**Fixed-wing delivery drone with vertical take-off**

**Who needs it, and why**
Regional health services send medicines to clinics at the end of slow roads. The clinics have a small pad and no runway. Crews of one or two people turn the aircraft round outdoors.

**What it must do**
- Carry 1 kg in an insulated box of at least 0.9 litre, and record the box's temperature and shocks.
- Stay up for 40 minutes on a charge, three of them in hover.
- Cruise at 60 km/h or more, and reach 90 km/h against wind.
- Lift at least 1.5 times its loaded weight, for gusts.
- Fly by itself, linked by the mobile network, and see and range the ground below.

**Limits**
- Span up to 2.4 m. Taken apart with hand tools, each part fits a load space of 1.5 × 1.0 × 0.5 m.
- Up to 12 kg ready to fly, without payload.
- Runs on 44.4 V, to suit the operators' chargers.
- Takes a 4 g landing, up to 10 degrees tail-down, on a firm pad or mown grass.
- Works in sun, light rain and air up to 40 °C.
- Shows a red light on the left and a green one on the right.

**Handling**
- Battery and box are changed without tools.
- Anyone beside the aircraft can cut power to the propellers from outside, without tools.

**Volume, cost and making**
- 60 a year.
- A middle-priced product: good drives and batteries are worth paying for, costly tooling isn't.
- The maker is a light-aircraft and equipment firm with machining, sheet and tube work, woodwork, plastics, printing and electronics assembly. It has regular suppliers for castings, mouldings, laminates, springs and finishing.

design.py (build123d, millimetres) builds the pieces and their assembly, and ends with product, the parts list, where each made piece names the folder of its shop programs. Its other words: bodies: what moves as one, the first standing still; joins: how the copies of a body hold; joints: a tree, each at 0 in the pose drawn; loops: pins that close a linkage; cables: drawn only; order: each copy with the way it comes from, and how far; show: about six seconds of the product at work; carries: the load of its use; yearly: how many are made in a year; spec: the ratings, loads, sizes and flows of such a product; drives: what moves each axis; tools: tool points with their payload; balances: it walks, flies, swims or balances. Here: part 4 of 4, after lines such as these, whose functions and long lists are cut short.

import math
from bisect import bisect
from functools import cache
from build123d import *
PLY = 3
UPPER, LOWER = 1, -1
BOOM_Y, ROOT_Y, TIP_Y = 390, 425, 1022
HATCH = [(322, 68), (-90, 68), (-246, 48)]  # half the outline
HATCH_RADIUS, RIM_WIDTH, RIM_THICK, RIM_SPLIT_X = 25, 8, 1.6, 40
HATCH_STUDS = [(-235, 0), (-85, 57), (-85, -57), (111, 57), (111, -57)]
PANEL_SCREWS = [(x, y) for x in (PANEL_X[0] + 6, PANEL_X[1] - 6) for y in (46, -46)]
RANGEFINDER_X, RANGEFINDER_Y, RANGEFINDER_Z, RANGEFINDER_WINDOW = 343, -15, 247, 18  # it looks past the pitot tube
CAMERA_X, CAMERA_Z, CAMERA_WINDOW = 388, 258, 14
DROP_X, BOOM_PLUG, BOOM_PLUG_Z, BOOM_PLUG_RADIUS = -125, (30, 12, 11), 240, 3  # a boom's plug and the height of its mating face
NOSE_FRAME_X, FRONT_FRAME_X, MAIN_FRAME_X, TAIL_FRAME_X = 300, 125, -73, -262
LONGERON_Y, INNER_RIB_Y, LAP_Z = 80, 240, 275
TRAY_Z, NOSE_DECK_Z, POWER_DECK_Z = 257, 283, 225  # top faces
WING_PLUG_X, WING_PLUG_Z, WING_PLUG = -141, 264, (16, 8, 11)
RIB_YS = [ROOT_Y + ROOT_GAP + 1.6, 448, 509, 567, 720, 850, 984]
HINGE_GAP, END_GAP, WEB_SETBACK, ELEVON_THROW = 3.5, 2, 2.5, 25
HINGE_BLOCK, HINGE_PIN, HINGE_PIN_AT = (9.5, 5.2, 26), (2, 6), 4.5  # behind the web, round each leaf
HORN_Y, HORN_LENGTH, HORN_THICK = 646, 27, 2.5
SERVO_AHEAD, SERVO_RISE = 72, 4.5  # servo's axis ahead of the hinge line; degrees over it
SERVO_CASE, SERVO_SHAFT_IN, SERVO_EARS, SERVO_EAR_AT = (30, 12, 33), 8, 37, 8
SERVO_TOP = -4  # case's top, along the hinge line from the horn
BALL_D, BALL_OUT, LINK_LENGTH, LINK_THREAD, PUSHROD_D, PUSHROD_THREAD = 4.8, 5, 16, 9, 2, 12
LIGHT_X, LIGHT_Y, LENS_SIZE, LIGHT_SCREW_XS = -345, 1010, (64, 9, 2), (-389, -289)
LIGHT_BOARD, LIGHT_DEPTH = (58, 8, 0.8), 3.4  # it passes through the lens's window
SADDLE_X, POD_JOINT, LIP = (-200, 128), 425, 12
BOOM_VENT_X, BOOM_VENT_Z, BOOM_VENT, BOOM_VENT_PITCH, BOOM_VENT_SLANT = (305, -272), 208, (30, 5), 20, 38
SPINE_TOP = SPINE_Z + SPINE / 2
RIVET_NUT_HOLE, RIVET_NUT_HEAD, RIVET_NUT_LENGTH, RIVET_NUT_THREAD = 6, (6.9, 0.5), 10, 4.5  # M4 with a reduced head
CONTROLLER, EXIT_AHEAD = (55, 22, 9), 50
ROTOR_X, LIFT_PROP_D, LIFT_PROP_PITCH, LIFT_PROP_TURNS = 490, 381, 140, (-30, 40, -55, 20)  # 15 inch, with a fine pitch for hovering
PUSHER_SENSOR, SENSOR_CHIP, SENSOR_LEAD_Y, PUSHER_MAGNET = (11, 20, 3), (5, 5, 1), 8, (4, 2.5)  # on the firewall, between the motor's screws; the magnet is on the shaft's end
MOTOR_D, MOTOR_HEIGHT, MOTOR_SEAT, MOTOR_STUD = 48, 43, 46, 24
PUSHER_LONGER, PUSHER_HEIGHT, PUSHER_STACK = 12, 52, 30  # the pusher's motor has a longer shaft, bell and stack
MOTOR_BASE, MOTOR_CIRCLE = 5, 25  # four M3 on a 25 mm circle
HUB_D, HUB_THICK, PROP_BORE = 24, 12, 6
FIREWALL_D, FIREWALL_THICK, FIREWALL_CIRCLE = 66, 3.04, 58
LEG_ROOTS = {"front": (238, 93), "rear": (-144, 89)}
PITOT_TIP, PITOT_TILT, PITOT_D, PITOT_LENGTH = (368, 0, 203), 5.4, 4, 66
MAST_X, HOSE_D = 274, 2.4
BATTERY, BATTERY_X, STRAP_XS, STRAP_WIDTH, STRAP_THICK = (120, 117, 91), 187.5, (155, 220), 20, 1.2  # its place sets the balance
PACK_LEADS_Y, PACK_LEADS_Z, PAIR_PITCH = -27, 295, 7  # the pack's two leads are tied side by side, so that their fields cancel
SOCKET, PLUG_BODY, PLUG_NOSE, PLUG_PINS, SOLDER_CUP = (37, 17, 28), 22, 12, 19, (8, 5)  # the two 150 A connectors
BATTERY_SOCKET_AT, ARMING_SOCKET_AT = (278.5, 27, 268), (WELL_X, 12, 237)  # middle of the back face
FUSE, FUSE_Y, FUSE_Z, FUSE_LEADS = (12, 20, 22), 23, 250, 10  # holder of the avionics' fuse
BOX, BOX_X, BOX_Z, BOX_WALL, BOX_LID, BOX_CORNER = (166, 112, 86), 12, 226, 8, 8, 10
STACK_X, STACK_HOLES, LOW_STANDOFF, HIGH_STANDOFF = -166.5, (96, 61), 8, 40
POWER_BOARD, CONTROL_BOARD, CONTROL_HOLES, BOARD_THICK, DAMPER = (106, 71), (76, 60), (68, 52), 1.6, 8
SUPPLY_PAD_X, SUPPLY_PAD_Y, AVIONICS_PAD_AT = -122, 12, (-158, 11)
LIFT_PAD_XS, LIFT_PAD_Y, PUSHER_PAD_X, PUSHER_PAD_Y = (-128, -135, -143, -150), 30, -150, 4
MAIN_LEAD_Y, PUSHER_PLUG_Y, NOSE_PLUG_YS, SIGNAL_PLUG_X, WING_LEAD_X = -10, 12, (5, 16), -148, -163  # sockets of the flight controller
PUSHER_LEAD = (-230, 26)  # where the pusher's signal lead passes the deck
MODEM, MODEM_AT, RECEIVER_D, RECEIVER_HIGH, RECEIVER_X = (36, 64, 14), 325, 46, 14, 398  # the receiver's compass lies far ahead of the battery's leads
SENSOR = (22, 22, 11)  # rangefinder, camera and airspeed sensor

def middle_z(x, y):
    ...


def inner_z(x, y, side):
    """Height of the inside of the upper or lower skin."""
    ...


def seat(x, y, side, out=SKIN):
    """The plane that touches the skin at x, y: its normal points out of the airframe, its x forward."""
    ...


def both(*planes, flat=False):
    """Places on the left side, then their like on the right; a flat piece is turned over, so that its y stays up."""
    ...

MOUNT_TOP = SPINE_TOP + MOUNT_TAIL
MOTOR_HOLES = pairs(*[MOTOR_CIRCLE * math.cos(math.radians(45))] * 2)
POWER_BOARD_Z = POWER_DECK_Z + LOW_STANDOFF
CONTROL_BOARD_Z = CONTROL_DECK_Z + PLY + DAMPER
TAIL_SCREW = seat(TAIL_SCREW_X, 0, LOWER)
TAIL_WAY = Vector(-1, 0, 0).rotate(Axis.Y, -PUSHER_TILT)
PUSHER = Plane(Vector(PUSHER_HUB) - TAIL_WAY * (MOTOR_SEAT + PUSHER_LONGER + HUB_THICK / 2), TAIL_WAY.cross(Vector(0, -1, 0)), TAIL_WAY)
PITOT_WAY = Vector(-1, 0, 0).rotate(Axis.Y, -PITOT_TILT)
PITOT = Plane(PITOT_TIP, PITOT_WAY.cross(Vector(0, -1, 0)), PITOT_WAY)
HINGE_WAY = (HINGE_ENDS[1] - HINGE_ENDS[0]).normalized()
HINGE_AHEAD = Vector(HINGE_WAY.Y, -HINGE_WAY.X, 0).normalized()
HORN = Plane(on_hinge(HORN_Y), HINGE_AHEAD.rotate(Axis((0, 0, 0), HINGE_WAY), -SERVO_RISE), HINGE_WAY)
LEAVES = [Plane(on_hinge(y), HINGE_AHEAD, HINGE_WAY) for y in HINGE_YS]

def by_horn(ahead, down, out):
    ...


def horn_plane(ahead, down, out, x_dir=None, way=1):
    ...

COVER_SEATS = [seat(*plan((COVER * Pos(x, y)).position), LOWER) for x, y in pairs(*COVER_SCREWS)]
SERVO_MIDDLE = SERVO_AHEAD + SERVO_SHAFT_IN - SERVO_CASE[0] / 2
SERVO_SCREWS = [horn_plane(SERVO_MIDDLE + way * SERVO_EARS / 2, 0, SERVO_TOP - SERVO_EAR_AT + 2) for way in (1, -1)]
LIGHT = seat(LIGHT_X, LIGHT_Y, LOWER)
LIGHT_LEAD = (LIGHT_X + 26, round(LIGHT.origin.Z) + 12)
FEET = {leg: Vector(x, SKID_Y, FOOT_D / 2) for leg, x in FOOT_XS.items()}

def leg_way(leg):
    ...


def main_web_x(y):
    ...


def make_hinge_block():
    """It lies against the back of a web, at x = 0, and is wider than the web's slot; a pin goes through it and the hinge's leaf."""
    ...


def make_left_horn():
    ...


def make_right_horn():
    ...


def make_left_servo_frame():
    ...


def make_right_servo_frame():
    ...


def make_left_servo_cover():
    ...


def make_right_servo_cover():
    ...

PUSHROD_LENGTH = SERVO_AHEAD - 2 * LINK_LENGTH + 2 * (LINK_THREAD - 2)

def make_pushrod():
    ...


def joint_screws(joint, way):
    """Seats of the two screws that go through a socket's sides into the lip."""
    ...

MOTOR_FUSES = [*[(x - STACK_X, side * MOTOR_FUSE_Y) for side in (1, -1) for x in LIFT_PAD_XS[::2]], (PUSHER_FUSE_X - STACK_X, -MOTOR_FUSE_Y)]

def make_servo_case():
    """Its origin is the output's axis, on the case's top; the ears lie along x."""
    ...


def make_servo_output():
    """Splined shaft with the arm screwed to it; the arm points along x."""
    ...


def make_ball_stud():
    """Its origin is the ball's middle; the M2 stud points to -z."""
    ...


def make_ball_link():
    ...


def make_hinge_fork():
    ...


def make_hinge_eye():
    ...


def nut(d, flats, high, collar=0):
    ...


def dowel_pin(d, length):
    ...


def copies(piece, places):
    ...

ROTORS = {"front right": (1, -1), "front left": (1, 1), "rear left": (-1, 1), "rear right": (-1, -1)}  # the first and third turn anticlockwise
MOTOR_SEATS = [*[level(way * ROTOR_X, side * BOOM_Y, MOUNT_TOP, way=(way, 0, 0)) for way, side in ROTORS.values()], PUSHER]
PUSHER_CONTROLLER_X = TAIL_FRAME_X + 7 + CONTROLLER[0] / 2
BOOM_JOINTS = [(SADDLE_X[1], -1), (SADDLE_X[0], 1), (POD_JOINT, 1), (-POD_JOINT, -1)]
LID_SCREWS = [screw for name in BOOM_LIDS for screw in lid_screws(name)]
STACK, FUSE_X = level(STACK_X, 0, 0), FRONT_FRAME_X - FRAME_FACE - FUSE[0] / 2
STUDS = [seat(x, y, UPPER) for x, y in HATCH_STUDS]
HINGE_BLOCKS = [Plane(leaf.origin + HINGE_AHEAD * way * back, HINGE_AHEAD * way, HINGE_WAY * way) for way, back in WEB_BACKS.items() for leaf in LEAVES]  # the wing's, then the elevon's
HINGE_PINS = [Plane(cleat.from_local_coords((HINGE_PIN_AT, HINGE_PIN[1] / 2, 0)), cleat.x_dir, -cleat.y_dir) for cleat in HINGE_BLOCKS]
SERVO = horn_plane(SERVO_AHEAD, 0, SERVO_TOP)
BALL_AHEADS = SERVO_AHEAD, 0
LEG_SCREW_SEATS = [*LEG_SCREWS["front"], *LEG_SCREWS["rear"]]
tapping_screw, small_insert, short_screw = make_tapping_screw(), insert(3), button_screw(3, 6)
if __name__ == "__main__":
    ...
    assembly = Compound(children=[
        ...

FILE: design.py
        Location() * make_left_horn(),  # Left horn-1
        Location() * make_right_horn(),  # Right horn-1
        *copies(make_hinge_fork(), both(*LEAVES)),  # Hinge fork
        *copies(make_hinge_eye(), both(*LEAVES)),  # Hinge eye
        *copies(make_hinge_block(), both(*HINGE_BLOCKS)),  # Hinge block
        *copies(dowel_pin(*HINGE_PIN), both(*HINGE_PINS)),  # Hinge pin
        Location() * make_left_servo_frame(),  # Left servo frame-1
        Location() * make_right_servo_frame(),  # Right servo frame-1
        Location() * make_left_servo_cover(),  # Left servo cover-1
        Location() * make_right_servo_cover(),  # Right servo cover-1
        *copies(tapping_screw, both(*COVER_SEATS)),  # Cover screw
        *copies(make_servo_case(), both(SERVO)),  # Servo case
        *copies(make_servo_output(), both(Plane(SERVO.origin, HORN.y_dir, HORN.z_dir))),  # Servo output
        *copies(tapping_screw, both(*SERVO_SCREWS)),  # Servo screw
        *copies(make_ball_stud(), both(*[horn_plane(ahead, HORN_LENGTH, BALL_OUT) for ahead in BALL_AHEADS])),  # Ball stud
        *copies(nut(2, 4, 1.6), both(*[horn_plane(ahead, HORN_LENGTH, -HORN_THICK / 2, way=-1) for ahead in BALL_AHEADS])),  # Stud nut
        *copies(make_ball_link(), both(*[horn_plane(ahead, HORN_LENGTH, BALL_OUT, HORN.x_dir * way) for ahead, way in zip(BALL_AHEADS, (-1, 1))])),  # Ball link
        *copies(nut(2, 4, 1.6), both(*[Plane(by_horn(ahead + way * LINK_LENGTH, HORN_LENGTH, BALL_OUT), HORN.z_dir, HORN.x_dir * way) for ahead, way in zip(BALL_AHEADS, (-1, 1))])),  # Rod nut
        *copies(make_pushrod(), both(Plane(by_horn((SERVO_AHEAD - PUSHROD_LENGTH) / 2, HORN_LENGTH, BALL_OUT), HORN.y_dir, HORN.x_dir))),  # Pushrod
    ])


# ---------------------------------------------------------------- Cables

def sided(point, side):
    return [round(float(v), 3) for v in (point[0], side * point[1], point[2])] if not isinstance(point, Vector) else sided(tuple(point), side)


def cable(d, colour, *corners, side=1):
    """A lead from corner to corner, rounded at each to a little over three diameters."""
    points = [Vector(corner) for corner in corners]
    ways = [(b - a).normalized() for a, b in zip(points, points[1:])]
    through = [(points[0], ways[0])]
    for corner, before, after in zip(points[1:], ways, ways[1:]):
        reach = max(3.15 * d * math.tan(math.radians(before.get_angle(after) / 2)), 1.5)
        through += [(corner - before * reach, before), (corner + after * reach, after)]
    through.append((points[-1], ways[-1]))
    return {"d": d, "finish": f"{colour} rubber", "through": [["airframe", sided(point, side), sided(way, side)] for point, way in through]}


MAIN_D, POWER_D, AVIONICS_D, CORE_D, SIGNAL_D, BUNDLE_D = 6.5, 3.4, 2, 1.2, 1.6, 3.5  # 8, 14, 20 and 22 AWG silicone wire; twisted pair; multi-core
KEEL_Z, LANE_Z, SIGNAL_Z, SPINE_LANE_Z = 209, 263, 269.5, 207
POWER_LANES, SIGNAL_LANES = (-114.5, -119, -131, -135.5), (-123, -127)
PAD_Z, PLUG_Z, CONTROLLER_Z = POWER_BOARD_Z + BOARD_THICK, CONTROL_BOARD_Z + BOARD_THICK + 2.2, SPINE_TOP + CONTROLLER[2] / 2
BOARD_FRONT, BOARD_BACK, BOARD_SIDE = STACK_X + CONTROL_BOARD[0] / 2, STACK_X - CONTROL_BOARD[0] / 2, CONTROL_BOARD[1] / 2
NOSE_LANES, PHASE_YS, LEAD_BLOCK = (66, 71), (-3.6, 0, 3.6), (1 - MOTOR_D / 2, 3.3)


def battery_cables():
    """The pack's leads arch over to its plug as a pair, with slack to pull it; plus then goes through the arming socket, and minus beside it and on to the power board."""
    (x, y, z), (well, side, high), pack = BATTERY_SOCKET_AT, ARMING_SOCKET_AT, BATTERY_X + BATTERY[0] / 2
    (plus, minus), (armed, live) = ([middle + way * PLUG_PINS / 2 for way in (-1, 1)] for middle in (x, well))
    top, cups, arming_cups, turn = z + SOCKET[2] + PLUG_BODY, z - SOLDER_CUP[1], side - SOLDER_CUP[1], -16
    keel = lambda y: [(85, y, KEEL_Z + 2), (0, y, KEEL_Z), (SUPPLY_PAD_X, y, KEEL_Z), (SUPPLY_PAD_X, y, POWER_BOARD_Z)]
    fuse_in, fuse_out, lane = FUSE_Y - FUSE_LEADS / 2, FUSE_Y + FUSE_LEADS / 2, SUPPLY_PAD_Y + 5
    return [*[cable(MAIN_D, colour, (pack, out, PACK_LEADS_Z), (plus, out, PACK_LEADS_Z), (plus, out, top + arch), (pin, y, top + arch), (pin, y, top))
              for colour, pin, out, arch in (("red", plus, PACK_LEADS_Y, 28), ("black", minus, PACK_LEADS_Y + PAIR_PITCH, 24))],
            cable(MAIN_D, "red", (plus, y, cups), (plus, y, cups - 24), (225, turn, high), (live, turn, high), (live, arming_cups, high)),
            cable(MAIN_D, "red", (armed, arming_cups, high), (armed, turn, high), *keel(-SUPPLY_PAD_Y)),
            cable(MAIN_D, "black", (minus, y, cups), (minus, y, cups - 23), (250, y - 4, high - 3), (218, turn + PAIR_PITCH, high - PAIR_PITCH), (190, turn + PAIR_PITCH, 222.5),
                  (FRONT_FRAME_X, SUPPLY_PAD_Y, 222.5), *keel(SUPPLY_PAD_Y)),
            cable(AVIONICS_D, "red", (live, arming_cups + 1.5, high + SOLDER_CUP[0] / 2), (live, arming_cups + 1.5, high + 11.5), (145, 4, high + 9), (FUSE_X, fuse_in, FUSE_Z - 12), (FUSE_X, fuse_in, FUSE_Z)),
            cable(AVIONICS_D, "red", (FUSE_X, fuse_out, FUSE_Z), (FUSE_X, fuse_out, 222), (80, lane, KEEL_Z + 2), (-135, lane, KEEL_Z), (*AVIONICS_PAD_AT, KEEL_Z), (*AVIONICS_PAD_AT, POWER_BOARD_Z))]


def supply_cables():
    pusher, under = PUSHER_CONTROLLER_X + CONTROLLER[0] / 2, POWER_DECK_Z - PLY - CONTROLLER[2] / 2
    leads = [cable(POWER_D, colour, (PUSHER_PAD_X, PUSHER_PAD_Y, POWER_BOARD_Z), (PUSHER_PAD_X, PUSHER_PAD_Y, under), (pusher, PUSHER_PAD_Y, under), side=side)
             for colour, side in (("black", 1), ("red", -1))]
    for y in PHASE_YS:
        motor = [PUSHER.from_local_coords((LEAD_BLOCK[0] + 1.5, y, z)) for z in (-18, 1)]
        leads.append(cable(POWER_D, "black", (pusher - CONTROLLER[0], y, under), (TAIL_FRAME_X - 8, y, under), *motor))
    sensor = [PUSHER.from_local_coords((0, SENSOR_LEAD_Y, z)) for z in (-20, -FIREWALL_THICK - PUSHER_SENSOR[2])]
    leads.append(cable(BUNDLE_D, "grey", (pusher - CONTROLLER[0], SENSOR_LEAD_Y, under), (TAIL_FRAME_X - 8, SENSOR_LEAD_Y, under), *sensor))
    back = STACK_X - POWER_BOARD[0] / 2
    leads.append(cable(BUNDLE_D, "grey", *[(x, MAIN_LEAD_Y, z) for x, z in ((back, PAD_Z + 3), (back - 14, PAD_Z + 3), (back - 14, PLUG_Z), (BOARD_BACK, PLUG_Z))]))
    leads.append(cable(SIGNAL_D, "white", (BOARD_BACK, PUSHER_PLUG_Y, PLUG_Z), (PUSHER_LEAD[0], PUSHER_PLUG_Y, PLUG_Z), (*PUSHER_LEAD, 250), (*PUSHER_LEAD, under), (PUSHER_LEAD[0], CONTROLLER[1] / 2, under)))
    return leads


def boom_cables(side):
    def by_the_plug(d, colour, lane, y, way, *to_lane):
        """One lead from the centre body to the boom's socket, and one from the boom's plug to a controller."""
        end, y = BOOM_VENT_X[way < 0] - way * CONTROLLER[0] / 2, BOOM_Y + y
        return [cable(d, colour, *to_lane, (lane, y, LANE_Z), (lane, y, BOOM_PLUG_Z + BOOM_PLUG[2]), side=side),
                cable(d, colour, (lane, y, BOOM_PLUG_Z - BOOM_PLUG[2]), (lane, y, SPINE_LANE_Z), (end - way * 35, y, SPINE_LANE_Z), (end - way * 16, y, CONTROLLER_Z), (end, y, CONTROLLER_Z), side=side)]

    leads = []
    for pad, lane, colour, y, way in zip(LIFT_PAD_XS, POWER_LANES, ("red", "black") * 2, (3.3, -3.3, -3.3, 3.3), (1, 1, -1, -1)):
        leads += by_the_plug(POWER_D, colour, lane, y, way, (pad, LIFT_PAD_Y, PAD_Z), (pad, LIFT_PAD_Y, LANE_Z), (lane, LONGERON_Y - 8, LANE_Z))
    for lane, way in zip(SIGNAL_LANES, (1, -1)):
        x = SIGNAL_PLUG_X + way * 1.3
        leads += by_the_plug(SIGNAL_D, "white", lane, 0, way, (x, BOARD_SIDE, PLUG_Z), (x, BOARD_SIDE + 10, PLUG_Z), (lane - 6, LONGERON_Y - 14, SIGNAL_Z), (lane, LONGERON_Y + 20, SIGNAL_Z),
                             (lane, INNER_RIB_Y - 60, LANE_Z))
        start, z = BOOM_VENT_X[way < 0] + way * CONTROLLER[0] / 2, MOUNT_TOP + LEAD_BLOCK[1]
        leads += [cable(POWER_D, "black", (start, BOOM_Y + y, CONTROLLER_Z), (start + way * 20, BOOM_Y + y, CONTROLLER_Z), (way * (POD_JOINT - 25), BOOM_Y + y, z),
                        (way * (ROTOR_X + LEAD_BLOCK[0]), BOOM_Y + y, z), side=side) for y in PHASE_YS]
    return leads


def wing_cables(side):
    middle = lambda x, y: (x, y, middle_z(x, y))
    root = lambda x: [(x, ROOT_Y + WING_PLUG[2], WING_PLUG_Z), (x, RIB_YS[1] + 20, WING_PLUG_Z)]
    return [cable(BUNDLE_D, "grey", (WING_LEAD_X, BOARD_SIDE, PLUG_Z), (WING_LEAD_X, BOARD_SIDE + 10, PLUG_Z), (WING_LEAD_X + 14, LONGERON_Y - 14, SIGNAL_Z), (WING_PLUG_X, LONGERON_Y + 30, SIGNAL_Z),
                  (WING_PLUG_X, INNER_RIB_Y - 60, LANE_Z - 2), (WING_PLUG_X, ROOT_Y - WING_PLUG[2], WING_PLUG_Z), side=side),
            *[cable(CORE_D, colour, *root(WING_PLUG_X - 3 + step), middle(-155 + step, RIB_YS[3] + 12), *[by_horn(SERVO_MIDDLE + step, 0, SERVO_TOP - SERVO_CASE[2] - out) for out in (14, 0)], side=side)
              for colour, step in (("brown", -1.4), ("red", 0), ("orange", 1.4))],
            cable(SIGNAL_D, "white", *root(WING_PLUG_X + 2.5), middle(-138, RIB_YS[3] + 12), middle(-186, RIB_YS[4]), middle(-252, RIB_YS[5]), (LIGHT_LEAD[0], RIB_YS[6] - 14, LIGHT_LEAD[1]),
                  (LIGHT_LEAD[0], LIGHT_Y, LIGHT_LEAD[1]), LIGHT.from_local_coords((LIGHT_LEAD[0] - LIGHT_X, 0, -LIGHT_DEPTH - LIGHT_BOARD[2])), side=side)]


def nose_cables():
    def forward(k):
        y = NOSE_PLUG_YS[k]
        return [(BOARD_FRONT, y, PLUG_Z), (BOARD_FRONT + 14 - 4 * k, y, PLUG_Z), (MAIN_FRAME_X - 10 - 4 * k, NOSE_LANES[k], PLUG_Z)]

    eye, look, port = RANGEFINDER_Z + SENSOR[2], CAMERA_Z + SENSOR[2] / 2, TRAY_Z - 4
    d, air, tube_end = BUNDLE_D, TRAY_Z + SENSOR[2] / 2, PITOT.from_local_coords((0, 0, PITOT_LENGTH + 3))
    return [cable(d, "grey", *forward(0), (MODEM_AT - 6, NOSE_LANES[0], PLUG_Z), (MODEM_AT - 6, MODEM[1] / 2, PLUG_Z)),
            cable(d, "black", *forward(1), (NOSE_FRAME_X + 18, NOSE_LANES[1], PLUG_Z), (RECEIVER_X, 46, PLUG_Z), (RECEIVER_X, RECEIVER_D / 2, PLUG_Z)),
            cable(d, "grey", *forward(0), (MAST_X - 18, NOSE_LANES[0], PLUG_Z), (MAST_X - 2, 56, air + 8), (MAST_X, 32, air), (MAST_X, SENSOR[1] / 2, air), side=-1),
            cable(d, "grey", *forward(1), (NOSE_FRAME_X + 14, NOSE_LANES[1], PLUG_Z), (RANGEFINDER_X - 10, 58, eye + 13), (RANGEFINDER_X, -RANGEFINDER_Y, eye + 13), (RANGEFINDER_X, -RANGEFINDER_Y, eye), side=-1),
            cable(d, "black", (CAMERA_X - SENSOR[0] / 2, 0, look), (MODEM_AT, 0, look), (MODEM_AT, 0, NOSE_DECK_Z)),
            *[cable(HOSE_D, "white", (MAST_X, 1.5, port), (MAST_X, 1.3, tube_end.Z - (tube_end.X - MAST_X) * math.tan(math.radians(PITOT_TILT))), tube_end + Vector(0, 1.3, 0), side=side) for side in (1, -1)]]


# ---------------------------------------------------------------- The product

def folder(name):
    return name.lower().replace(" ", "_")


def made(material, finish, *names, **words):
    return {name: {"folder": folder(name), "material": material, "finish": finish, **words} for name in names}


def handed(*names):
    return [name.format(side).capitalize() for name in names for side in ("left", "right")]


def bought(name, material, finish, grams, **words):
    return {"bought": name, "material": material, "finish": finish, "grams": grams, **words}


def thread(d, start, end, male=False):
    return {"male": male, "d": d, "pitch": {2: 0.4, 3: 0.5, 4: 0.7, 6: 1}[d], "from": list(start), "to": list(end)}


def motor_pieces(prefix, name, longer, base, stator, bell):
    hub = MOTOR_SEAT + longer
    return {f"{prefix} base": bought(name, "aluminium", "black paint", base, threads=[thread(3, (x, y, 0), (x, y, MOTOR_BASE)) for x, y in MOTOR_HOLES]),
            f"{prefix} stator": bought(name, "copper", "copper", stator),
            f"{prefix} bearing": bought(name, "steel", "steel", 2.7),
            f"{prefix} bell": bought(name, "aluminium", "aluminium", bell, threads=[thread(6, (0, 0, hub + MOTOR_STUD), (0, 0, hub + HUB_THICK), True)])}


def motor_parts(k):
    """Base, stator, bearings and bell of a lift motor (1 to 4) or of the pusher's (5)."""
    prefix, k = ("Motor", k) if k <= len(ROTORS) else ("Pusher", 1)
    return [f"{prefix} base-{k}", f"{prefix} stator-{k}", *first(f"{prefix} bearing", 2, 2 * k - 2), f"{prefix} bell-{k}"]


def numbered(name, *numbers):
    return [f"{name}-{k}" for k in numbers]


def first(name, count, after=0):
    return numbered(name, *range(after + 1, after + count + 1))


def glued(one, *others):
    return [[one, other, "glue"] for other in others]


def put(what, way=(0, 0, 1), travel=250, side=1):
    return {"put": what if isinstance(what, list) else [what], "from": sided(way, side), "travel": travel}


def through_hatch(what, rise, back):
    """What lies in the nose comes in through the hatch and over the nose frame."""
    return {"put": [what], "path": [[0, 0, rise], [-back, 0, 0], [0, 0, 150]]}


def each(name, planes, travel=14, after=0):
    """A step for each screw or insert, along its own axis."""
    return [put(copy, plane.z_dir, travel) for copy, plane in zip(first(name, len(planes), after), planes)]


def group(name, steps, way=(0, 0, 1), travel=250, side=1):
    return [{"group": name, "steps": steps}, put(f"@{name}", way, travel, side)]


WHITE, BLUE = "white paint", "#1446b4 paint"
MOTOR = "brushless outrunner motor 4025, 250 rpm/V, 12S, 1.5 kW peak, four M3 on 25, M6 propeller stud"
PUSHER_MOTOR = "brushless outrunner motor 4032, 190 rpm/V, 12S, 1.6 kW peak, four M3 on 25, M6 propeller stud"
SERVO_NAME, HINGE_NAME, LINK_NAME = "digital wing servo 7.4 V, 1.0 N m, metal gears, with arm", "pinned nylon hinge 12 x 30 with drilled leaves", "ball link M2 with 4.8 ball stud"
WING_RIBS = ["Root rib", "Dowel rib", "Elevon rib", "Joiner rib", "Servo rib", "Outer rib", "Tip rib"]
FRAMES = ["Nose frame", "Front frame", "Main frame", "Tail frame"]
SIDES = {"left": (1, 1), "right": (2, -1)}  # copy's number, sign of y
UP, DOWN, AHEAD, ASTERN, OUTBOARD, INBOARD = (0, 0, 1), (0, 0, -1), (1, 0, 0), (-1, 0, 0), (0, 1, 0), (0, -1, 0)

PIECES = {
    **made("ASA", WHITE, "Lower centre skin", "Upper centre skin", "Hatch", *handed("lower {} wing skin", "upper {} wing skin", "lower {} elevon skin", "upper {} elevon skin")),
    **made("ASA", BLUE, *handed("{} fin half")),
    **made("PA12", WHITE, "Belly panel", "Tail cone", "Pitot mast", "Arming well", "Front motor pod", "Rear motor pod", "Front chin cover", "Rear chin cover",
           "Front arm lid", "Rear arm lid", "Rear pod lid", *handed("{} boom saddle", "{} pylon cover", "front {} arm", "rear {} arm", "{} servo cover", "{} horn")),
    **made("PA12", BLUE, *handed("front {} leg", "rear {} leg", "{} winglet", "{} fin saddle")),
    **made("PA12", "light grey plastic", "Hatch tongue", "Front hatch rim", "Rear hatch rim", "Belly rim", "Vent doubler", "Sensor bracket", "Plug bracket", "Nose ledge", "Slot liner",
           "Box stop", "Hinge block", "Nose strip", *handed("{} centre strip", "inner {} wing strip", "outer {} wing strip", "{} joiner block"),
           *handed("{} boom hardpoint", "front {} leg hardpoint", "rear {} leg hardpoint", "{} servo frame")),
    **made("plywood", "plywood", *FRAMES, *WING_RIBS, "Longeron", "Inner rib", "Centre root rib", "Battery tray", "Battery stop", "Nose deck", "Power deck", "Control deck",
           "Main web", "Rear web", "Elevon web", "Inner elevon end", "Outer elevon end"),
    **made("aluminium 6061-T6", "aluminium", "Spar", "Joiner", "Payload rail", "Spine", "Leg core", "Firewall"),
    **made("aluminium 6061-T6", BLUE, "Skid"),
    **made("aluminium 6061-T6", "aluminium", "Motor mount", "Wing dowel", "Joiner tip", "Boom sleeve"),
    **made("stainless steel 304", "stainless steel", "Pushrod"),
    **made("foam", "light grey plastic", "Cool box", "Cool box lid"),  # rigid expanded polypropylene
    **made("FR4", "green plastic", "Power board", "Flight controller", "Light board"),
    "Red lens": {"folder": "lens", "material": "acrylic", "finish": "#e02820 plastic"},
    "Green lens": {"folder": "lens", "material": "acrylic", "finish": "#50f080 plastic"},
    **motor_pieces("Motor", MOTOR, 0, 26, 151, 87),
    **motor_pieces("Pusher", PUSHER_MOTOR, PUSHER_LONGER, 29, 178, 102),
    "Anticlockwise propeller": bought("carbon propeller 15 x 5.5 in, anticlockwise", "carbon fibre", "black plastic", 28),
    "Clockwise propeller": bought("carbon propeller 15 x 5.5 in, clockwise", "carbon fibre", "black plastic", 28),
    "Pusher propeller": bought("carbon pusher propeller 14 x 12 in", "carbon fibre", "black plastic", 30),
    "Motor controller": bought("potted sensorless motor controller 12S 40 A with current limit, input capacitors, heat sink and sockets for its leads", "aluminium", "black paint", 35),
    "Pusher controller": bought("potted motor controller 12S 40 A that holds a set shaft angle, with input for an angle sensor, current limit, input capacitors, heat sink and sockets for its leads",
                                "aluminium", "black paint", 35),
    **{name: bought("magnetic angle sensor 11 x 20, 5 V, with magnet 4 x 2.5", material, finish, grams)
       for name, material, finish, grams in (("Pusher sensor", "FR4", "green plastic", 1.5), ("Pusher magnet", "steel", "steel", 0.2))},
    "Servo case": bought(SERVO_NAME, "aluminium", "black plastic", 24),
    "Servo output": bought(SERVO_NAME, "steel", "light grey plastic", 3),
    "Ball stud": bought(LINK_NAME, "steel", "steel", 0.7, threads=[thread(2, (0, 0, -BALL_OUT - HORN_THICK / 2 - 2.5), (0, 0, -BALL_OUT), True)]),
    "Ball link": bought(LINK_NAME, "PA6", "black plastic", 0.3, threads=[thread(2, (LINK_LENGTH, 0, 0), (LINK_LENGTH - LINK_THREAD, 0, 0))]),
    "Hinge fork": bought(HINGE_NAME, "PA6", "white plastic", 0.6),
    "Hinge eye": bought(HINGE_NAME, "PA6", "white plastic", 0.4),
    "Wing socket": bought("keyed six-pole blind-mate socket with floating contacts, 10 A", "PA6", "green plastic", 2),
    "Wing plug": bought("keyed six-pole blind-mate plug, 10 A", "PA6", "green plastic", 2),
    "Boom socket": bought("keyed blind-mate socket with floating contacts, four of 40 A and four for signals", "PA6", "black plastic", 8),
    "Boom plug": bought("keyed blind-mate plug, four contacts of 40 A and four for signals", "PA6", "black plastic", 8),
    "Power socket": bought("two-pole anti-spark socket with 8 mm contacts, 150 A", "PA6", "yellow plastic", 22),
    "Battery plug": bought("two-pole plug with 8 mm contacts, 150 A", "PA6", "yellow plastic", 22),
    "Arming plug": bought("shunt plug with 8 mm contacts, finger loop and 150 A 58 V fuse link", "PA6", "red plastic", 32),
    "Avionics fuse": bought("sealed holder with blade fuse 5 A 58 V", "PA6", "black plastic", 6),
    "Motor fuse": bought("blade fuse 40 A 58 V with a pair of board clips", "PA6", "orange plastic", 3),
    "Battery": bought("lithium polymer pack 12S 44.4 V 10 Ah 25C with handle, protection board and thermistor", "aluminium", "dark grey plastic", 2800),
    "Hatch gasket": bought("self-adhesive closed-cell EPDM foam tape 4 x 2.5", "foam", "black rubber", 2),
    "Hatch stud": bought("captive quarter-turn stud 5 mm with wing head and sealing washer", "aluminium", "white paint", 1.3),
    "Hatch receptacle": bought("flanged bond-in spring clip receptacle for a 5 mm quarter-turn stud", "aluminium", "aluminium", 1.2),
    "Rivet nut": bought("blind rivet nut M4, reduced head, sheet 0.5-3, steel", "zinc steel", "zinc steel", 1.1,
                        threads=[thread(4, (0, 0, RIVET_NUT_THREAD - RIVET_NUT_LENGTH), (0, 0, -RIVET_NUT_LENGTH))]),
    "Lock spacer": bought("aluminium round spacer M3 x 3, plain, outside 6", "aluminium", "aluminium", 0.16),
    "Wing lock screw": bought("socket cap screw M3 x 10 with nylon locking patch", "steel", "steel", 1, threads=[thread(3, (0, 0, -10), (0, 0, 0), True)]),
    "Battery strap": bought("hook-and-loop strap 20 x 500", "fabric", "black fabric", 8, flexible=True),
    "Box strap": bought("hook-and-loop strap 20 x 500", "fabric", "black fabric", 8, flexible=True),
    "Data logger": bought("temperature and shock logger with coin cell and radio", "ABS", "white plastic", 14),
    "Modem": bought("LTE and 2.4 GHz link computer with built-in antennas, in a finned case, 12 V 6 W", "aluminium", "dark grey paint", 72),
    "Satellite receiver": bought("GNSS receiver with compass, 5 V 0.5 W", "ABS", "black plastic", 30),
    "Rangefinder": bought("laser rangefinder module 40 m, 5 V 0.6 W", "ABS", "black plastic", 11),
    "Camera": bought("camera module, 5 V 1 W", "ABS", "black plastic", 10),
    "Airspeed sensor": bought("differential pressure sensor module, 5 V 0.05 W", "ABS", "black plastic", 5),
    "Pitot tube": bought("pitot-static tube 4 x 66", "aluminium", "dark grey paint", 3),
    "Damper": bought("rubber damper 8 x 8, M3 male-female", "rubber", "black rubber", 1.3, threads=[thread(3, (0, 0, -8), (0, 0, 0), True), thread(3, (0, 0, DAMPER), (0, 0, DAMPER - 4))]),
    "Low standoff": bought("aluminium spacer post M3 x 8, tapped through", "aluminium", "aluminium", 0.4, threads=[thread(3, (0, 0, 0), (0, 0, LOW_STANDOFF))]),
    "High standoff": bought("aluminium spacer post M3 x 40 with a 6 mm stud", "aluminium", "aluminium", 2.8,
                            threads=[thread(3, (0, 0, -6), (0, 0, 0), True), thread(3, (0, 0, HIGH_STANDOFF), (0, 0, HIGH_STANDOFF - 8))]),
    **{name: {"bought": standard} for standard, names in {
        "INSERT M3x4": ["Panel insert", "Firewall insert", "Fin insert", "Ledge insert"], "INSERT M4x6": ["Leg insert"],
        "ISO7380 M3x5": ["Board screw"], "ISO7380 M3x6": ["Panel screw", "Deck screw"], "ISO7380 M3x8": ["Stack screw", "Ledge screw"],
        "ISO7380 M4x6": ["Mount screw"], "ISO7380 M4x12": ["Leg screw"], "ISO4762 M3x8": ["Motor screw", "Firewall screw"],
        "ISO4762 M4x50": ["Boom screw"], "ISO7089 M4": ["Boom washer"], "ISO4026 M3x5": ["Fin screw"], "ISO2338 5x20": ["Fin pin"], "ISO2338 2x6": ["Hinge pin"],
        "TAPPING 2.2x6.5": ["Shell screw", "Lid screw", "Tail screw", "Chin screw", "Cover screw", "Servo screw", "Winglet screw"],
        "ISO4032 M2": ["Stud nut", "Rod nut"], "ISO10511 M3": ["Damper nut"], "ISO7040 M6": ["Propeller nut"], "ISO7089 M6": ["Propeller washer"]}.items() for name in names},
}

AXES = [*[f"{name} rotor" for name in ROTORS], "pusher"]
PROPELLERS = ["Anticlockwise propeller-1", "Clockwise propeller-1", "Anticlockwise propeller-2", "Clockwise propeller-2", "Pusher propeller-1"]
BODIES = {"airframe": [], **{name: [motor_parts(k)[-1], PROPELLERS[k - 1], f"Propeller washer-{k}", f"Propeller nut-{k}"] for k, name in enumerate(AXES, 1)}}
BODIES["pusher"].append("Pusher magnet-1")
JOINTS = [{"name": name, "type": "hinge", "on": "airframe", "moves": name, "at": sided(motor.origin, 1), "axis": list(motor.z_dir)} for name, motor in zip(AXES, MOTOR_SEATS)]
RATINGS = [(0.76, 1.3, 10200)] * len(ROTORS) + [(0.95, 1.8, 7700)]  # rated and peak torque, rpm
DRIVES = [{"joint": name, "by": [motor_parts(k)[0], motor_parts(k)[-1]], "rated": rated, "peak": peak, "speed": rpm * 6} for k, (name, (rated, peak, rpm)) in enumerate(zip(AXES, RATINGS), 1)]
LOOPS = []
CENTRE_SKINS = ["Lower centre skin-1", "Upper centre skin-1"]
LEG_HARDPOINTS = [f"{leg} {name} leg hardpoint-1" for name in SIDES for leg in ("Front", "Rear")]

# The structure is bonded with thickened epoxy, which fills the wedge between a square-cut edge and a sloping skin; its fillets aren't drawn
# At the trailing edges it fills the wedge between the skins for 10 mm from the edge
# Controllers, sensors, modem, logger, fuse holder and light boards are stuck on with tape, and the lenses with silicone; these peel off
# Screws and nuts in metal threads are fitted with thread locker; the wings' lock screws, which come out for transport, have a locking patch
JOINS = [
    *glued("Lower centre skin-1", "Upper centre skin-1", "Nose frame-1", "Belly rim-1", "Vent doubler-1", "Sensor bracket-1", "Pitot mast-1", "Arming well-1", *LEG_HARDPOINTS),
    *glued("Longeron-1", "Arming well-1", *LEG_HARDPOINTS[:2]), *glued("Longeron-2", *LEG_HARDPOINTS[2:]),
    *glued("Upper centre skin-1", "Front hatch rim-1", "Rear hatch rim-1", *LEG_HARDPOINTS), *glued("Hatch-1", "Hatch tongue-1"),
    *glued("Hatch gasket-1", "Front hatch rim-1", "Rear hatch rim-1"),
    *[join for shell in CENTRE_SKINS for join in glued(shell, "Tail cone-1", "Nose strip-1", *[f"{name}-1" for name in FRAMES[1:] + handed("{} boom hardpoint", "{} centre strip")],
                                                      *first("Longeron", 2), *first("Inner rib", 2), *first("Centre root rib", 2))],
    *glued("Front frame-1", "Battery tray-1", "Box stop-1", "Avionics fuse-1", *first("Payload rail", 2), *first("Longeron", 2), *first("Inner rib", 2)),
    *glued("Main frame-1", "Power deck-1", *first("Payload rail", 2), *first("Longeron", 2), *first("Inner rib", 2)),
    *glued("Nose frame-1", "Battery tray-1", "Nose ledge-1"), *glued("Power deck-1", "Tail frame-1", "Pusher controller-1"),
    *glued("Spar-1", *first("Longeron", 2), *first("Inner rib", 2), *first("Centre root rib", 2), "Left boom hardpoint-1", "Right boom hardpoint-1"),
    *glued("Plug bracket-1", "Nose frame-1", "Battery tray-1", "Power socket-1"), *glued("Arming well-1", "Power socket-2"),
    *glued("Firewall-1", "Pusher sensor-1"), *glued("Pusher bell-1", "Pusher magnet-1"),
    # The clips of the motors' fuses are soldered to the power board
    *glued("Power board-1", *first("Motor fuse", len(MOTOR_FUSES))),
    *glued("Nose deck-1", "Modem-1", "Satellite receiver-1"), *glued("Sensor bracket-1", "Rangefinder-1", "Camera-1"),
    *glued("Battery tray-1", "Battery stop-1", "Airspeed sensor-1"), *glued("Pitot mast-1", "Pitot tube-1"), *glued("Cool box-1", "Data logger-1"),
    # The two plugs hold by their contacts' springs and pull out by hand
    ["Battery plug-1", "Power socket-1", "press"], ["Arming plug-1", "Power socket-2", "press"],
    *[[f"Hatch receptacle-{k}", f"{'Front' if x > RIM_SPLIT_X else 'Rear'} hatch rim-1", "glue"] for k, (x, _) in enumerate(HATCH_STUDS, 1)],
    *[[stud, receptacle, "clamp"] for stud, receptacle in zip(first("Hatch stud", len(STUDS)), first("Hatch receptacle", len(STUDS)))],
    # The straps close by hook and loop
    *[[strap, held, "tie"] for strap in first("Battery strap", 2) for held in ("Battery-1", "Battery tray-1")],
    *[["Box strap-1", held, "tie"] for held in first("Payload rail", 2)],
    # The knurled inserts are melted into their bosses
    *[[f"{insert}-{k}", boss, "press"] for insert, bosses in {
        "Panel insert": ["Belly rim-1"] * 4, "Firewall insert": ["Tail cone-1"] * 4, "Ledge insert": ["Nose ledge-1"] * 2,
        "Fin insert": ["Left fin saddle-1", "Right fin saddle-1"], "Leg insert": [boss for boss in LEG_HARDPOINTS for _ in range(2)]}.items() for k, boss in enumerate(bosses, 1)],
]


def boom_steps(name):
    """A boom is built and wired on its spine; its plug mates as the boom is pushed up on the sleeves."""
    n, side = SIDES[name]
    steps = [put(f"Spine-{n}"), put(first("Rivet nut", 4, 4 * n - 4), UP, 20), put(first("Slot liner", 3, 3 * n - 3), UP, 20),
             put(f"{name.capitalize()} boom saddle-1", AHEAD, 700), put(f"Boom plug-{n}", UP, 50)]
    for j, (end, way) in enumerate((("Front", 1), ("Rear", -1))):
        k, out = list(ROTORS).index(f"{end.lower()} {name}") + 1, (way, 0, 0)
        steps += [put(f"{end} {name} arm-1", out, 420), *each("Shell screw", joint_screws(*BOOM_JOINTS[j]), after=8 * n - 8 + 2 * j), put(f"Motor controller-{k}", UP, 40),
                  put(f"Motor mount-{k}", UP, 60), put(first("Mount screw", 2, 2 * k - 2), DOWN, 40),
                  put(f"{end} motor pod-{n}", out, 260), *each("Shell screw", joint_screws(*BOOM_JOINTS[j + 2]), after=8 * n - 4 + 2 * j),
                  put(motor_parts(k), UP, 80), put(first("Motor screw", 4, 4 * k - 4), DOWN, 50),
                  put(f"{end} chin cover-{n}", DOWN, 40), put(first("Chin screw", 4, 8 * n - 8 + 4 * j), DOWN, 40)]
    steps += [put([f"{name.capitalize()} pylon cover-1", f"Front arm lid-{n}", f"Rear arm lid-{n}", f"Rear pod lid-{n}"], UP, 60), *each("Lid screw", LID_SCREWS, after=len(LID_SCREWS) * (n - 1))]
    return [*group(f"{name} boom", steps, DOWN), put(first("Boom screw", 4, 4 * n - 4), UP, 100)]


def fin_steps(name):
    n, side = SIDES[name]
    steps = [put(f"{name.capitalize()} fin saddle-1"), put(f"Fin insert-{n}", OUTBOARD, 20, side), put(f"Left fin half-{n}", OUTBOARD, 30), put(f"Right fin half-{n}", INBOARD, 30)]
    return [put(first("Fin pin", 2, 2 * n - 2), UP, 40), *group(f"{name} fin", steps), put(f"Fin screw-{n}", OUTBOARD, 20, side)]


def gear_steps(name):
    n, side = SIDES[name]
    legs = [[put(f"{leg.capitalize()} {name} leg-1"), put(f"Leg core-{2 * n - 1 + j}", -leg_way(leg), 250, side)] for j, leg in enumerate(LEG_ROOTS)]
    steps = [*legs[0], put(f"Skid-{n}", ASTERN, 30), *group(f"rear {name} leg", legs[1], ASTERN, 40)]
    return [*group(f"{name} gear", steps, DOWN, 200), *each("Leg screw", both(*LEG_SCREW_SEATS)[4 * n - 4:4 * n], 16, 4 * n - 4)]


def wing_steps(name):
    n, side = SIDES[name]
    hand, hinges = name.capitalize(), [[f"Hinge fork-{k}", f"Hinge eye-{k}"] for k in range(3 * n - 2, 3 * n + 1)]
    pinned = lambda after: [put(first("Hinge block", 3, after), HINGE_BLOCKS[after % 6].x_dir, 10, side), put(first("Hinge pin", 3, after), HINGE_PINS[0].z_dir, 20, side)]
    elevon = [put(f"Lower {name} elevon skin-1"),
              put(f"{hand} horn-1", HORN.x_dir * -0.56 - HORN.y_dir * 0.83, 50, side),
              put(f"Elevon web-{n}"), put([f"Inner elevon end-{n}", f"Outer elevon end-{n}"]), *[put(hinge, HINGE_AHEAD, 30, side) for hinge in hinges], *pinned(6 * n - 3),
              put(f"Upper {name} elevon skin-1")]
    servo = [put(f"{hand} servo cover-1"), put([f"Servo case-{n}", f"Servo output-{n}"], -HORN.y_dir, 60, side), put(first("Servo screw", 2, 2 * n - 2), HINGE_WAY, 20, side)]
    rod = [put(f"Pushrod-{n}"), *[put(end, HORN.x_dir * way, 20, side) for k, way in ((2 * n - 1, 1), (2 * n, -1)) for end in (f"Rod nut-{k}", [f"Ball link-{k}", f"Ball stud-{k}"])]]
    # Joiner, dowels and plug are bonded while the wing's frame sits on the centre body, so that they line up
    frame = [put(f"Main web-{n}"), put([f"{rib}-{n}" for rib in WING_RIBS[2:6]]), put(f"{hand} joiner block-1"),
             *group(f"{name} joiner", [put(f"Joiner-{n}"), put(f"Joiner tip-{n}", OUTBOARD, 30, side)], INBOARD, 200, side), put([f"Dowel rib-{n}", f"Root rib-{n}"], INBOARD, 200, side),
             put([*first("Wing dowel", 2, 2 * n - 2), f"Wing plug-{n}"], INBOARD, 60, side),
             put(f"Inner {name} wing strip-1", AHEAD, 40), put(f"Outer {name} wing strip-1", AHEAD, 40), put(f"Tip rib-{n}", ASTERN, 40)]
    steps = [put(f"Lower {name} wing skin-1"), put(f"{hand} servo frame-1"), *group(f"{name} wing frame", frame), put(f"Rear web-{n}"), put(f"{hand} winglet-1"),
             *group(f"{name} elevon", elevon, ASTERN, 90), *pinned(6 * n - 6),
             put(f"Upper {name} wing skin-1"), put(f"Light board-{n}", LIGHT.z_dir, 20, side), put(f"{'Red' if n == 1 else 'Green'} lens-1", LIGHT.z_dir, 20, side),
             *each("Winglet screw", both(*[seat(x, LIGHT_Y, LOWER) for x in LIGHT_SCREW_XS])[2 * n - 2:2 * n], after=2 * n - 2),
             *group(f"{name} servo", servo, DOWN, 60), *each("Cover screw", both(*COVER_SEATS)[4 * n - 4:4 * n], after=4 * n - 4),
             *group(f"{name} pushrod", rod, HINGE_WAY, 20, side), put(first("Stud nut", 2, 2 * n - 2), -HINGE_WAY, 12, side)]
    return [*group(f"{name} wing", steps, OUTBOARD, 220, side), put(first("Wing lock screw", 2, 2 * n - 2), DOWN, 60)]


for name, (n, side) in SIDES.items():
    hand, axis = name.capitalize(), [side * v for v in sided(HINGE_WAY * 1000, side)]
    skins, flaps = [f"Lower {name} wing skin-1", f"Upper {name} wing skin-1"], [f"Lower {name} elevon skin-1", f"Upper {name} elevon skin-1"]
    ribs, throw = [f"{rib}-{n}" for rib in WING_RIBS], [-ELEVON_THROW, ELEVON_THROW]
    ends, dowels = [f"Elevon web-{n}", f"Inner elevon end-{n}", f"Outer elevon end-{n}", f"{hand} horn-1"], first("Wing dowel", 2, 2 * n - 2)
    strips, joiner_block = [f"{end} {name} wing strip-1" for end in ("Inner", "Outer")], f"{hand} joiner block-1"
    cleats, pins, leaves = first("Hinge block", 6, 6 * n - 6), first("Hinge pin", 6, 6 * n - 6), [*first("Hinge fork", 3, 3 * n - 3), *first("Hinge eye", 3, 3 * n - 3)]
    BODIES[f"{name} servo arm"] = [f"Servo output-{n}", f"Ball stud-{2 * n - 1}", f"Stud nut-{2 * n - 1}"]
    BODIES[f"{name} pushrod"] = [f"Pushrod-{n}", *first("Ball link", 2, 2 * n - 2), *first("Rod nut", 2, 2 * n - 2)]
    BODIES[f"{name} elevon"] = [*flaps, *ends, *leaves[3:], *cleats[3:], *pins[3:], f"Ball stud-{2 * n}", f"Stud nut-{2 * n}"]
    # The pushrod's ends are ball links that turn in one plane; the servo's range is set in the flight controller
    JOINTS += [{"name": f"{name} servo", "type": "hinge", "on": "airframe", "moves": f"{name} servo arm", "at": sided(SERVO.origin, side), "axis": axis, "range": throw},
               {"name": f"{name} pushrod", "type": "hinge", "on": f"{name} servo arm", "moves": f"{name} pushrod", "at": sided(by_horn(SERVO_AHEAD, HORN_LENGTH, BALL_OUT), side), "axis": axis},
               {"name": f"{name} elevon", "type": "hinge", "on": "airframe", "moves": f"{name} elevon", "at": sided(HORN.origin, side), "axis": axis}]
    LOOPS.append({"between": [f"{name} pushrod", f"{name} elevon"], "at": sided(by_horn(0, HORN_LENGTH, BALL_OUT), side), "axis": axis})
    DRIVES.append({"joint": f"{name} servo", "by": [f"Servo case-{n}", f"Servo output-{n}"], "rated": 0.6, "peak": 1.0, "speed": 460})
    JOINS += [*[join for shell in skins for join in glued(shell, *ribs, *strips, joiner_block, f"Main web-{n}", f"Rear web-{n}", f"{hand} winglet-1")],
              *glued(skins[0], skins[1], f"{hand} servo frame-1"), *[join for shell in flaps for join in glued(shell, *ends)], *glued(*flaps),
              *glued(f"Joiner-{n}", *ribs[:3], f"Joiner tip-{n}"), *glued(f"Joiner tip-{n}", ribs[3]), *glued(f"Main web-{n}", *ribs[2:6]),
              *glued(joiner_block, f"Joiner-{n}", f"Joiner tip-{n}", f"Main web-{n}", *ribs[2:4]),
              *glued(ribs[0], *dowels, f"Wing plug-{n}"), *glued(ribs[1], *dowels),
              *glued(f"Rear web-{n}", *leaves[:3], *cleats[:3]), *glued(f"Elevon web-{n}", *leaves[3:], *cleats[3:]), *[[cleat, pin, "glue"] for cleat, pin in zip(cleats, pins)],
              *glued(f"{hand} winglet-1", f"Light board-{n}"), *glued(skins[0], f"{'Red' if n == 1 else 'Green'} lens-1"),
              *glued(f"Centre root rib-{n}", f"Wing socket-{n}", f"{hand} boom hardpoint-1"), *glued(f"{hand} boom saddle-1", f"Boom plug-{n}"),
              *glued(f"{hand} boom hardpoint-1", f"Boom socket-{n}", *first("Fin pin", 2, 2 * n - 2), *first("Lock spacer", 2, 2 * n - 2), *first("Boom sleeve", 4, 4 * n - 4), *first("Boom washer", 4, 4 * n - 4)),
              *[[rivet, f"Spine-{n}", "crimp"] for rivet in first("Rivet nut", 4, 4 * n - 4)],
              *glued(f"{hand} fin saddle-1", f"Left fin half-{n}", f"Right fin half-{n}"), *glued(f"Left fin half-{n}", f"Right fin half-{n}"),
              *glued(f"Spine-{n}", *first("Slot liner", 3, 3 * n - 3), *[f"Motor controller-{k}" for k, rotor in enumerate(ROTORS, 1) if rotor.endswith(name)]),
              *[join for j, leg in enumerate(("Front", "Rear")) for join in glued(f"{leg} {name} leg-1", f"Skid-{n}", f"Leg core-{2 * n - 1 + j}")]]

ORDER = [
    put("Lower centre skin-1"),
    *group("belly rim", [put("Belly rim-1"), *each("Panel insert", [seat(x, y, LOWER) for x, y in PANEL_SCREWS])]),
    put(["Sensor bracket-1", "Vent doubler-1", "Nose strip-1"]),
    *group("tail cone", [put("Tail cone-1"), put(first("Firewall insert", 4), TAIL_WAY, 60)]), *each("Tail screw", [TAIL_SCREW]),
    *group("frame", [
        put("Front frame-1"), put("Battery tray-1", AHEAD, 30), put("Battery stop-1"), put("Nose frame-1", AHEAD, 30), put("Nose ledge-1", AHEAD, 30),
        put(first("Ledge insert", 2), UP, 20), put("Plug bracket-1"), put("Power socket-1"), put(["Box stop-1", "Avionics fuse-1"], ASTERN, 30),
        put(first("Payload rail", 2), ASTERN, 30), put("Main frame-1", ASTERN, 30),
        put("Power deck-1", ASTERN, 30), put(first("Low standoff", 4)), put(first("Deck screw", 4), DOWN, 40), put("Tail frame-1", ASTERN, 30), put(first("Longeron", 2)),
        *group("arming well", [put("Arming well-1"), put("Power socket-2", OUTBOARD, 120)], DOWN, 100),
        *[step for k, hardpoint in enumerate(LEG_HARDPOINTS)
          for step in group(hardpoint[:-2].lower(), [put(hardpoint), *each("Leg insert", both(*LEG_SCREW_SEATS)[2 * k:2 * k + 2], 20, 2 * k)], DOWN, 160)],
        put(first("Inner rib", 2)), put("Spar-1", OUTBOARD, 900),
        *[put(copy, OUTBOARD, 80, side) for name, (n, side) in SIDES.items() for copy in (f"{name.capitalize()} boom hardpoint-1", f"Centre root rib-{n}", f"Wing socket-{n}")],
        put([f"{name}-1" for name in handed("{} centre strip")], AHEAD, 60), put([*first("Boom socket", 2), *first("Lock spacer", 4)], DOWN, 40),
        put(first("Boom sleeve", 8), UP, 100), put(first("Boom washer", 8), UP, 60)]),
    *group("upper skin", [put("Upper centre skin-1"), put("Front hatch rim-1", DOWN), put("Rear hatch rim-1", DOWN), *each("Hatch receptacle", [stud.reverse() for stud in STUDS]), put("Hatch gasket-1")]),
    through_hatch("Camera-1", 68, 130), through_hatch("Rangefinder-1", 80, 80), put("Airspeed sensor-1"),
    {"group": "nose deck", "steps": [put("Nose deck-1"), put(["Modem-1", "Satellite receiver-1"])]}, through_hatch("@nose deck", 35, 112), put(first("Ledge screw", 2)),
    put("Power board-1"), put(first("Motor fuse", len(MOTOR_FUSES))), put(first("High standoff", 4)),
    *group("control deck", [put("Control deck-1"), put(first("Damper", 4)), put(first("Damper nut", 4), DOWN, 20)]),
    put(first("Stack screw", 4)), put("Flight controller-1"), put(first("Board screw", 4)),
    {"put": ["Pusher controller-1"], "path": [[0, 0, -2], [-200, 0, 0]]},  # through the tail cone
    *group("pusher drive", [put("Firewall-1"), put(motor_parts(5), TAIL_WAY, 40), put(first("Motor screw", 4, 16), -TAIL_WAY, 20), put("Pusher magnet-1", -TAIL_WAY, 20), put("Pusher sensor-1", -TAIL_WAY, 20)], TAIL_WAY, 100), put(first("Firewall screw", 4), TAIL_WAY, 100),
    put("Pitot mast-1", DOWN, 60), put("Pitot tube-1", -PITOT_WAY, 60),
    *[step for steps in (boom_steps, fin_steps, gear_steps, wing_steps) for name in SIDES for step in steps(name)],
    put("Belly panel-1", DOWN, 60), *each("Panel screw", [seat(x, y, LOWER) for x, y in PANEL_SCREWS]),
    put("Battery-1"), {"put": first("Battery strap", 2), "in_place": "threaded"}, put("Battery plug-1"),
    *group("cool box", [put("Cool box-1"), put("Data logger-1"), put("Cool box lid-1")]), {"put": ["Box strap-1"], "in_place": "threaded"},
    {"group": "hatch", "steps": [put("Hatch-1"), put("Hatch tongue-1", DOWN, 40)]},
    {"put": ["@hatch"], "turn": {"at": [HATCH[0][0], 0, inner_z(HATCH[0][0], 0, UPPER)], "axis": [0, 1, 0], "angle": 4}, "path": [[-12, 0, 3.5], [0, 0, 150]]},
    *each("Hatch stud", STUDS),
    *[put(copy, motor.z_dir, 60) for k, motor in enumerate(MOTOR_SEATS, 1) for copy in (PROPELLERS[k - 1], f"Propeller washer-{k}", f"Propeller nut-{k}")],
    put("Arming plug-1", OUTBOARD, 100),
]


def spin(turns, senses):
    return {name: 360 * turns * sense for name, sense in zip(AXES, senses)}


product = {
    "name": "VTOL fixed-wing delivery drone",
    "yearly": 60,
    "pieces": PIECES,
    "bodies": BODIES,
    "joins": JOINS,
    "joints": JOINTS,
    "loops": LOOPS,
    "drives": DRIVES,
    "tools": [{"on": "Cool box-1", "at": [BOX_X, 0, BOX_Z + BOX[2] / 2], "payload_kg": 1}],
    "carries": [{"on": ["Cool box-1"], "newtons": 10}],
    "balances": True,
    # Rails: 44.4 V, 50 A in hover and 150 A peak, by 8 AWG from the battery through the arming plug with its 150 A fuse and the shunt of the power board to the five controllers.
    # The arming plug is the stop: it is pulled from outside, under the left wing's root, and cuts all five motors. The controllers stay off until the ground station arms them.
    # Avionics: 44.4 V, 1.5 A, from two feeds joined by diodes, each with a 5 A fuse: one from the motors' rail, one tapped ahead of the arming plug.
    #   So the aircraft still steers and glides if any one fuse opens; pulling the battery's plug cuts the avionics and servos too.
    #   The power board's regulators give 5 V 3 A (flight controller, receiver, rangefinder, airspeed sensor), 7.4 V 3 A (servos) and 12 V 1 A (lights, and the modem, which feeds the camera).
    # Each of the five motors: its own 40 A fuse on the power board, 40 A controller and 14 AWG phases, limited to 35 A in a lift motor and 36 A in the pusher's.
    #   At full throttle a lift drive takes 32 A from the rail, and the pusher 21 A, which is all that its propeller absorbs.
    # Each controller: a 14 AWG pair from the power board and a signal pair from the flight controller, in the booms by the plug in the pylon. The logger runs on its own coin cell.
    # The lift motors have no encoder or brake: their controllers commutate without sensors and brake electrically. A remote motor cut comes through the modem.
    # The pusher's controller feeds and reads the angle sensor on the firewall, and holds the blades level in hover and until the motors are disarmed.
    # Each servo (with its own position sensor) and tip light: the flight controller's wing output, by a six-core lead and the plug at the wing's root.
    # Modem, satellite receiver, rangefinder and airspeed sensor: one port of the flight controller and one lead each (the receiver's has the compass's pair too); the camera hangs on the modem.
    # Pairs and multi-core leads are drawn as one round cable, and the small plugs at controllers, servos and sensors are left out
    "cables": [*battery_cables(), *supply_cables(), *nose_cables(), *[lead for side in (1, -1) for lead in boom_cables(side) + wing_cables(side)]],
    "order": ORDER,
    "show": [{"light": True, "move": {"left servo": 20, "right servo": -20}, "seconds": 0.6}, {"move": {"left servo": 0, "right servo": 0}, "seconds": 0.4},
             {"move": spin(4, (1, -1, 1, -1)), "seconds": 1.6, "steady": True},
             {"move": {**spin(7, (1, -1, 1, -1)), "pusher": 1080}, "seconds": 1.2, "steady": True},
             {"move": {"pusher": 2160, "left servo": -ELEVON_THROW, "right servo": -ELEVON_THROW}, "seconds": 1, "steady": True},
             {"move": {"pusher": 3240, "left servo": ELEVON_THROW, "right servo": ELEVON_THROW}, "seconds": 1, "steady": True},
             {"move": {**spin(9, (1, -1, 1, -1)), "left servo": 0, "right servo": 0}, "seconds": 0.8, "steady": True}],
    "spec": {"size": [None, 2130, None], "grams": 9200, "volts": 44.4, "run_hours": 0.67,  # 1235 long and 415 high without the propellers
             "work": [{"drive": f"{name} servo", "by": "motor", "out": f"{name} elevon", "travel": 2 * ELEVON_THROW, "newtons": 250, "rated": 600} for name in SIDES],  # air load at top speed
             "loads": [*[{"on": f"Motor mount-{k}", "newtons": 54, "way": UP} for k in (1, 3)],  # a rotor's peak thrust
                       {"on": "Firewall-1", "newtons": 63, "way": AHEAD},
                       *[{"on": f"{leg.capitalize()} left leg-1", "newtons": 110, "way": UP, "at": sided(foot, 1)} for leg, foot in FEET.items()],  # a landing at 4 g
                       {"on": "Main web-1", "newtons": 107, "way": UP, "at": [main_web_x(700), 700, middle_z(main_web_x(700), 700)]},  # an outer wing's lift at 4 g
                       {"on": "Battery tray-1", "newtons": 110, "way": DOWN}, {"on": "Payload rail-1", "newtons": 22, "way": DOWN}]},  # battery and payload at 4 g
}
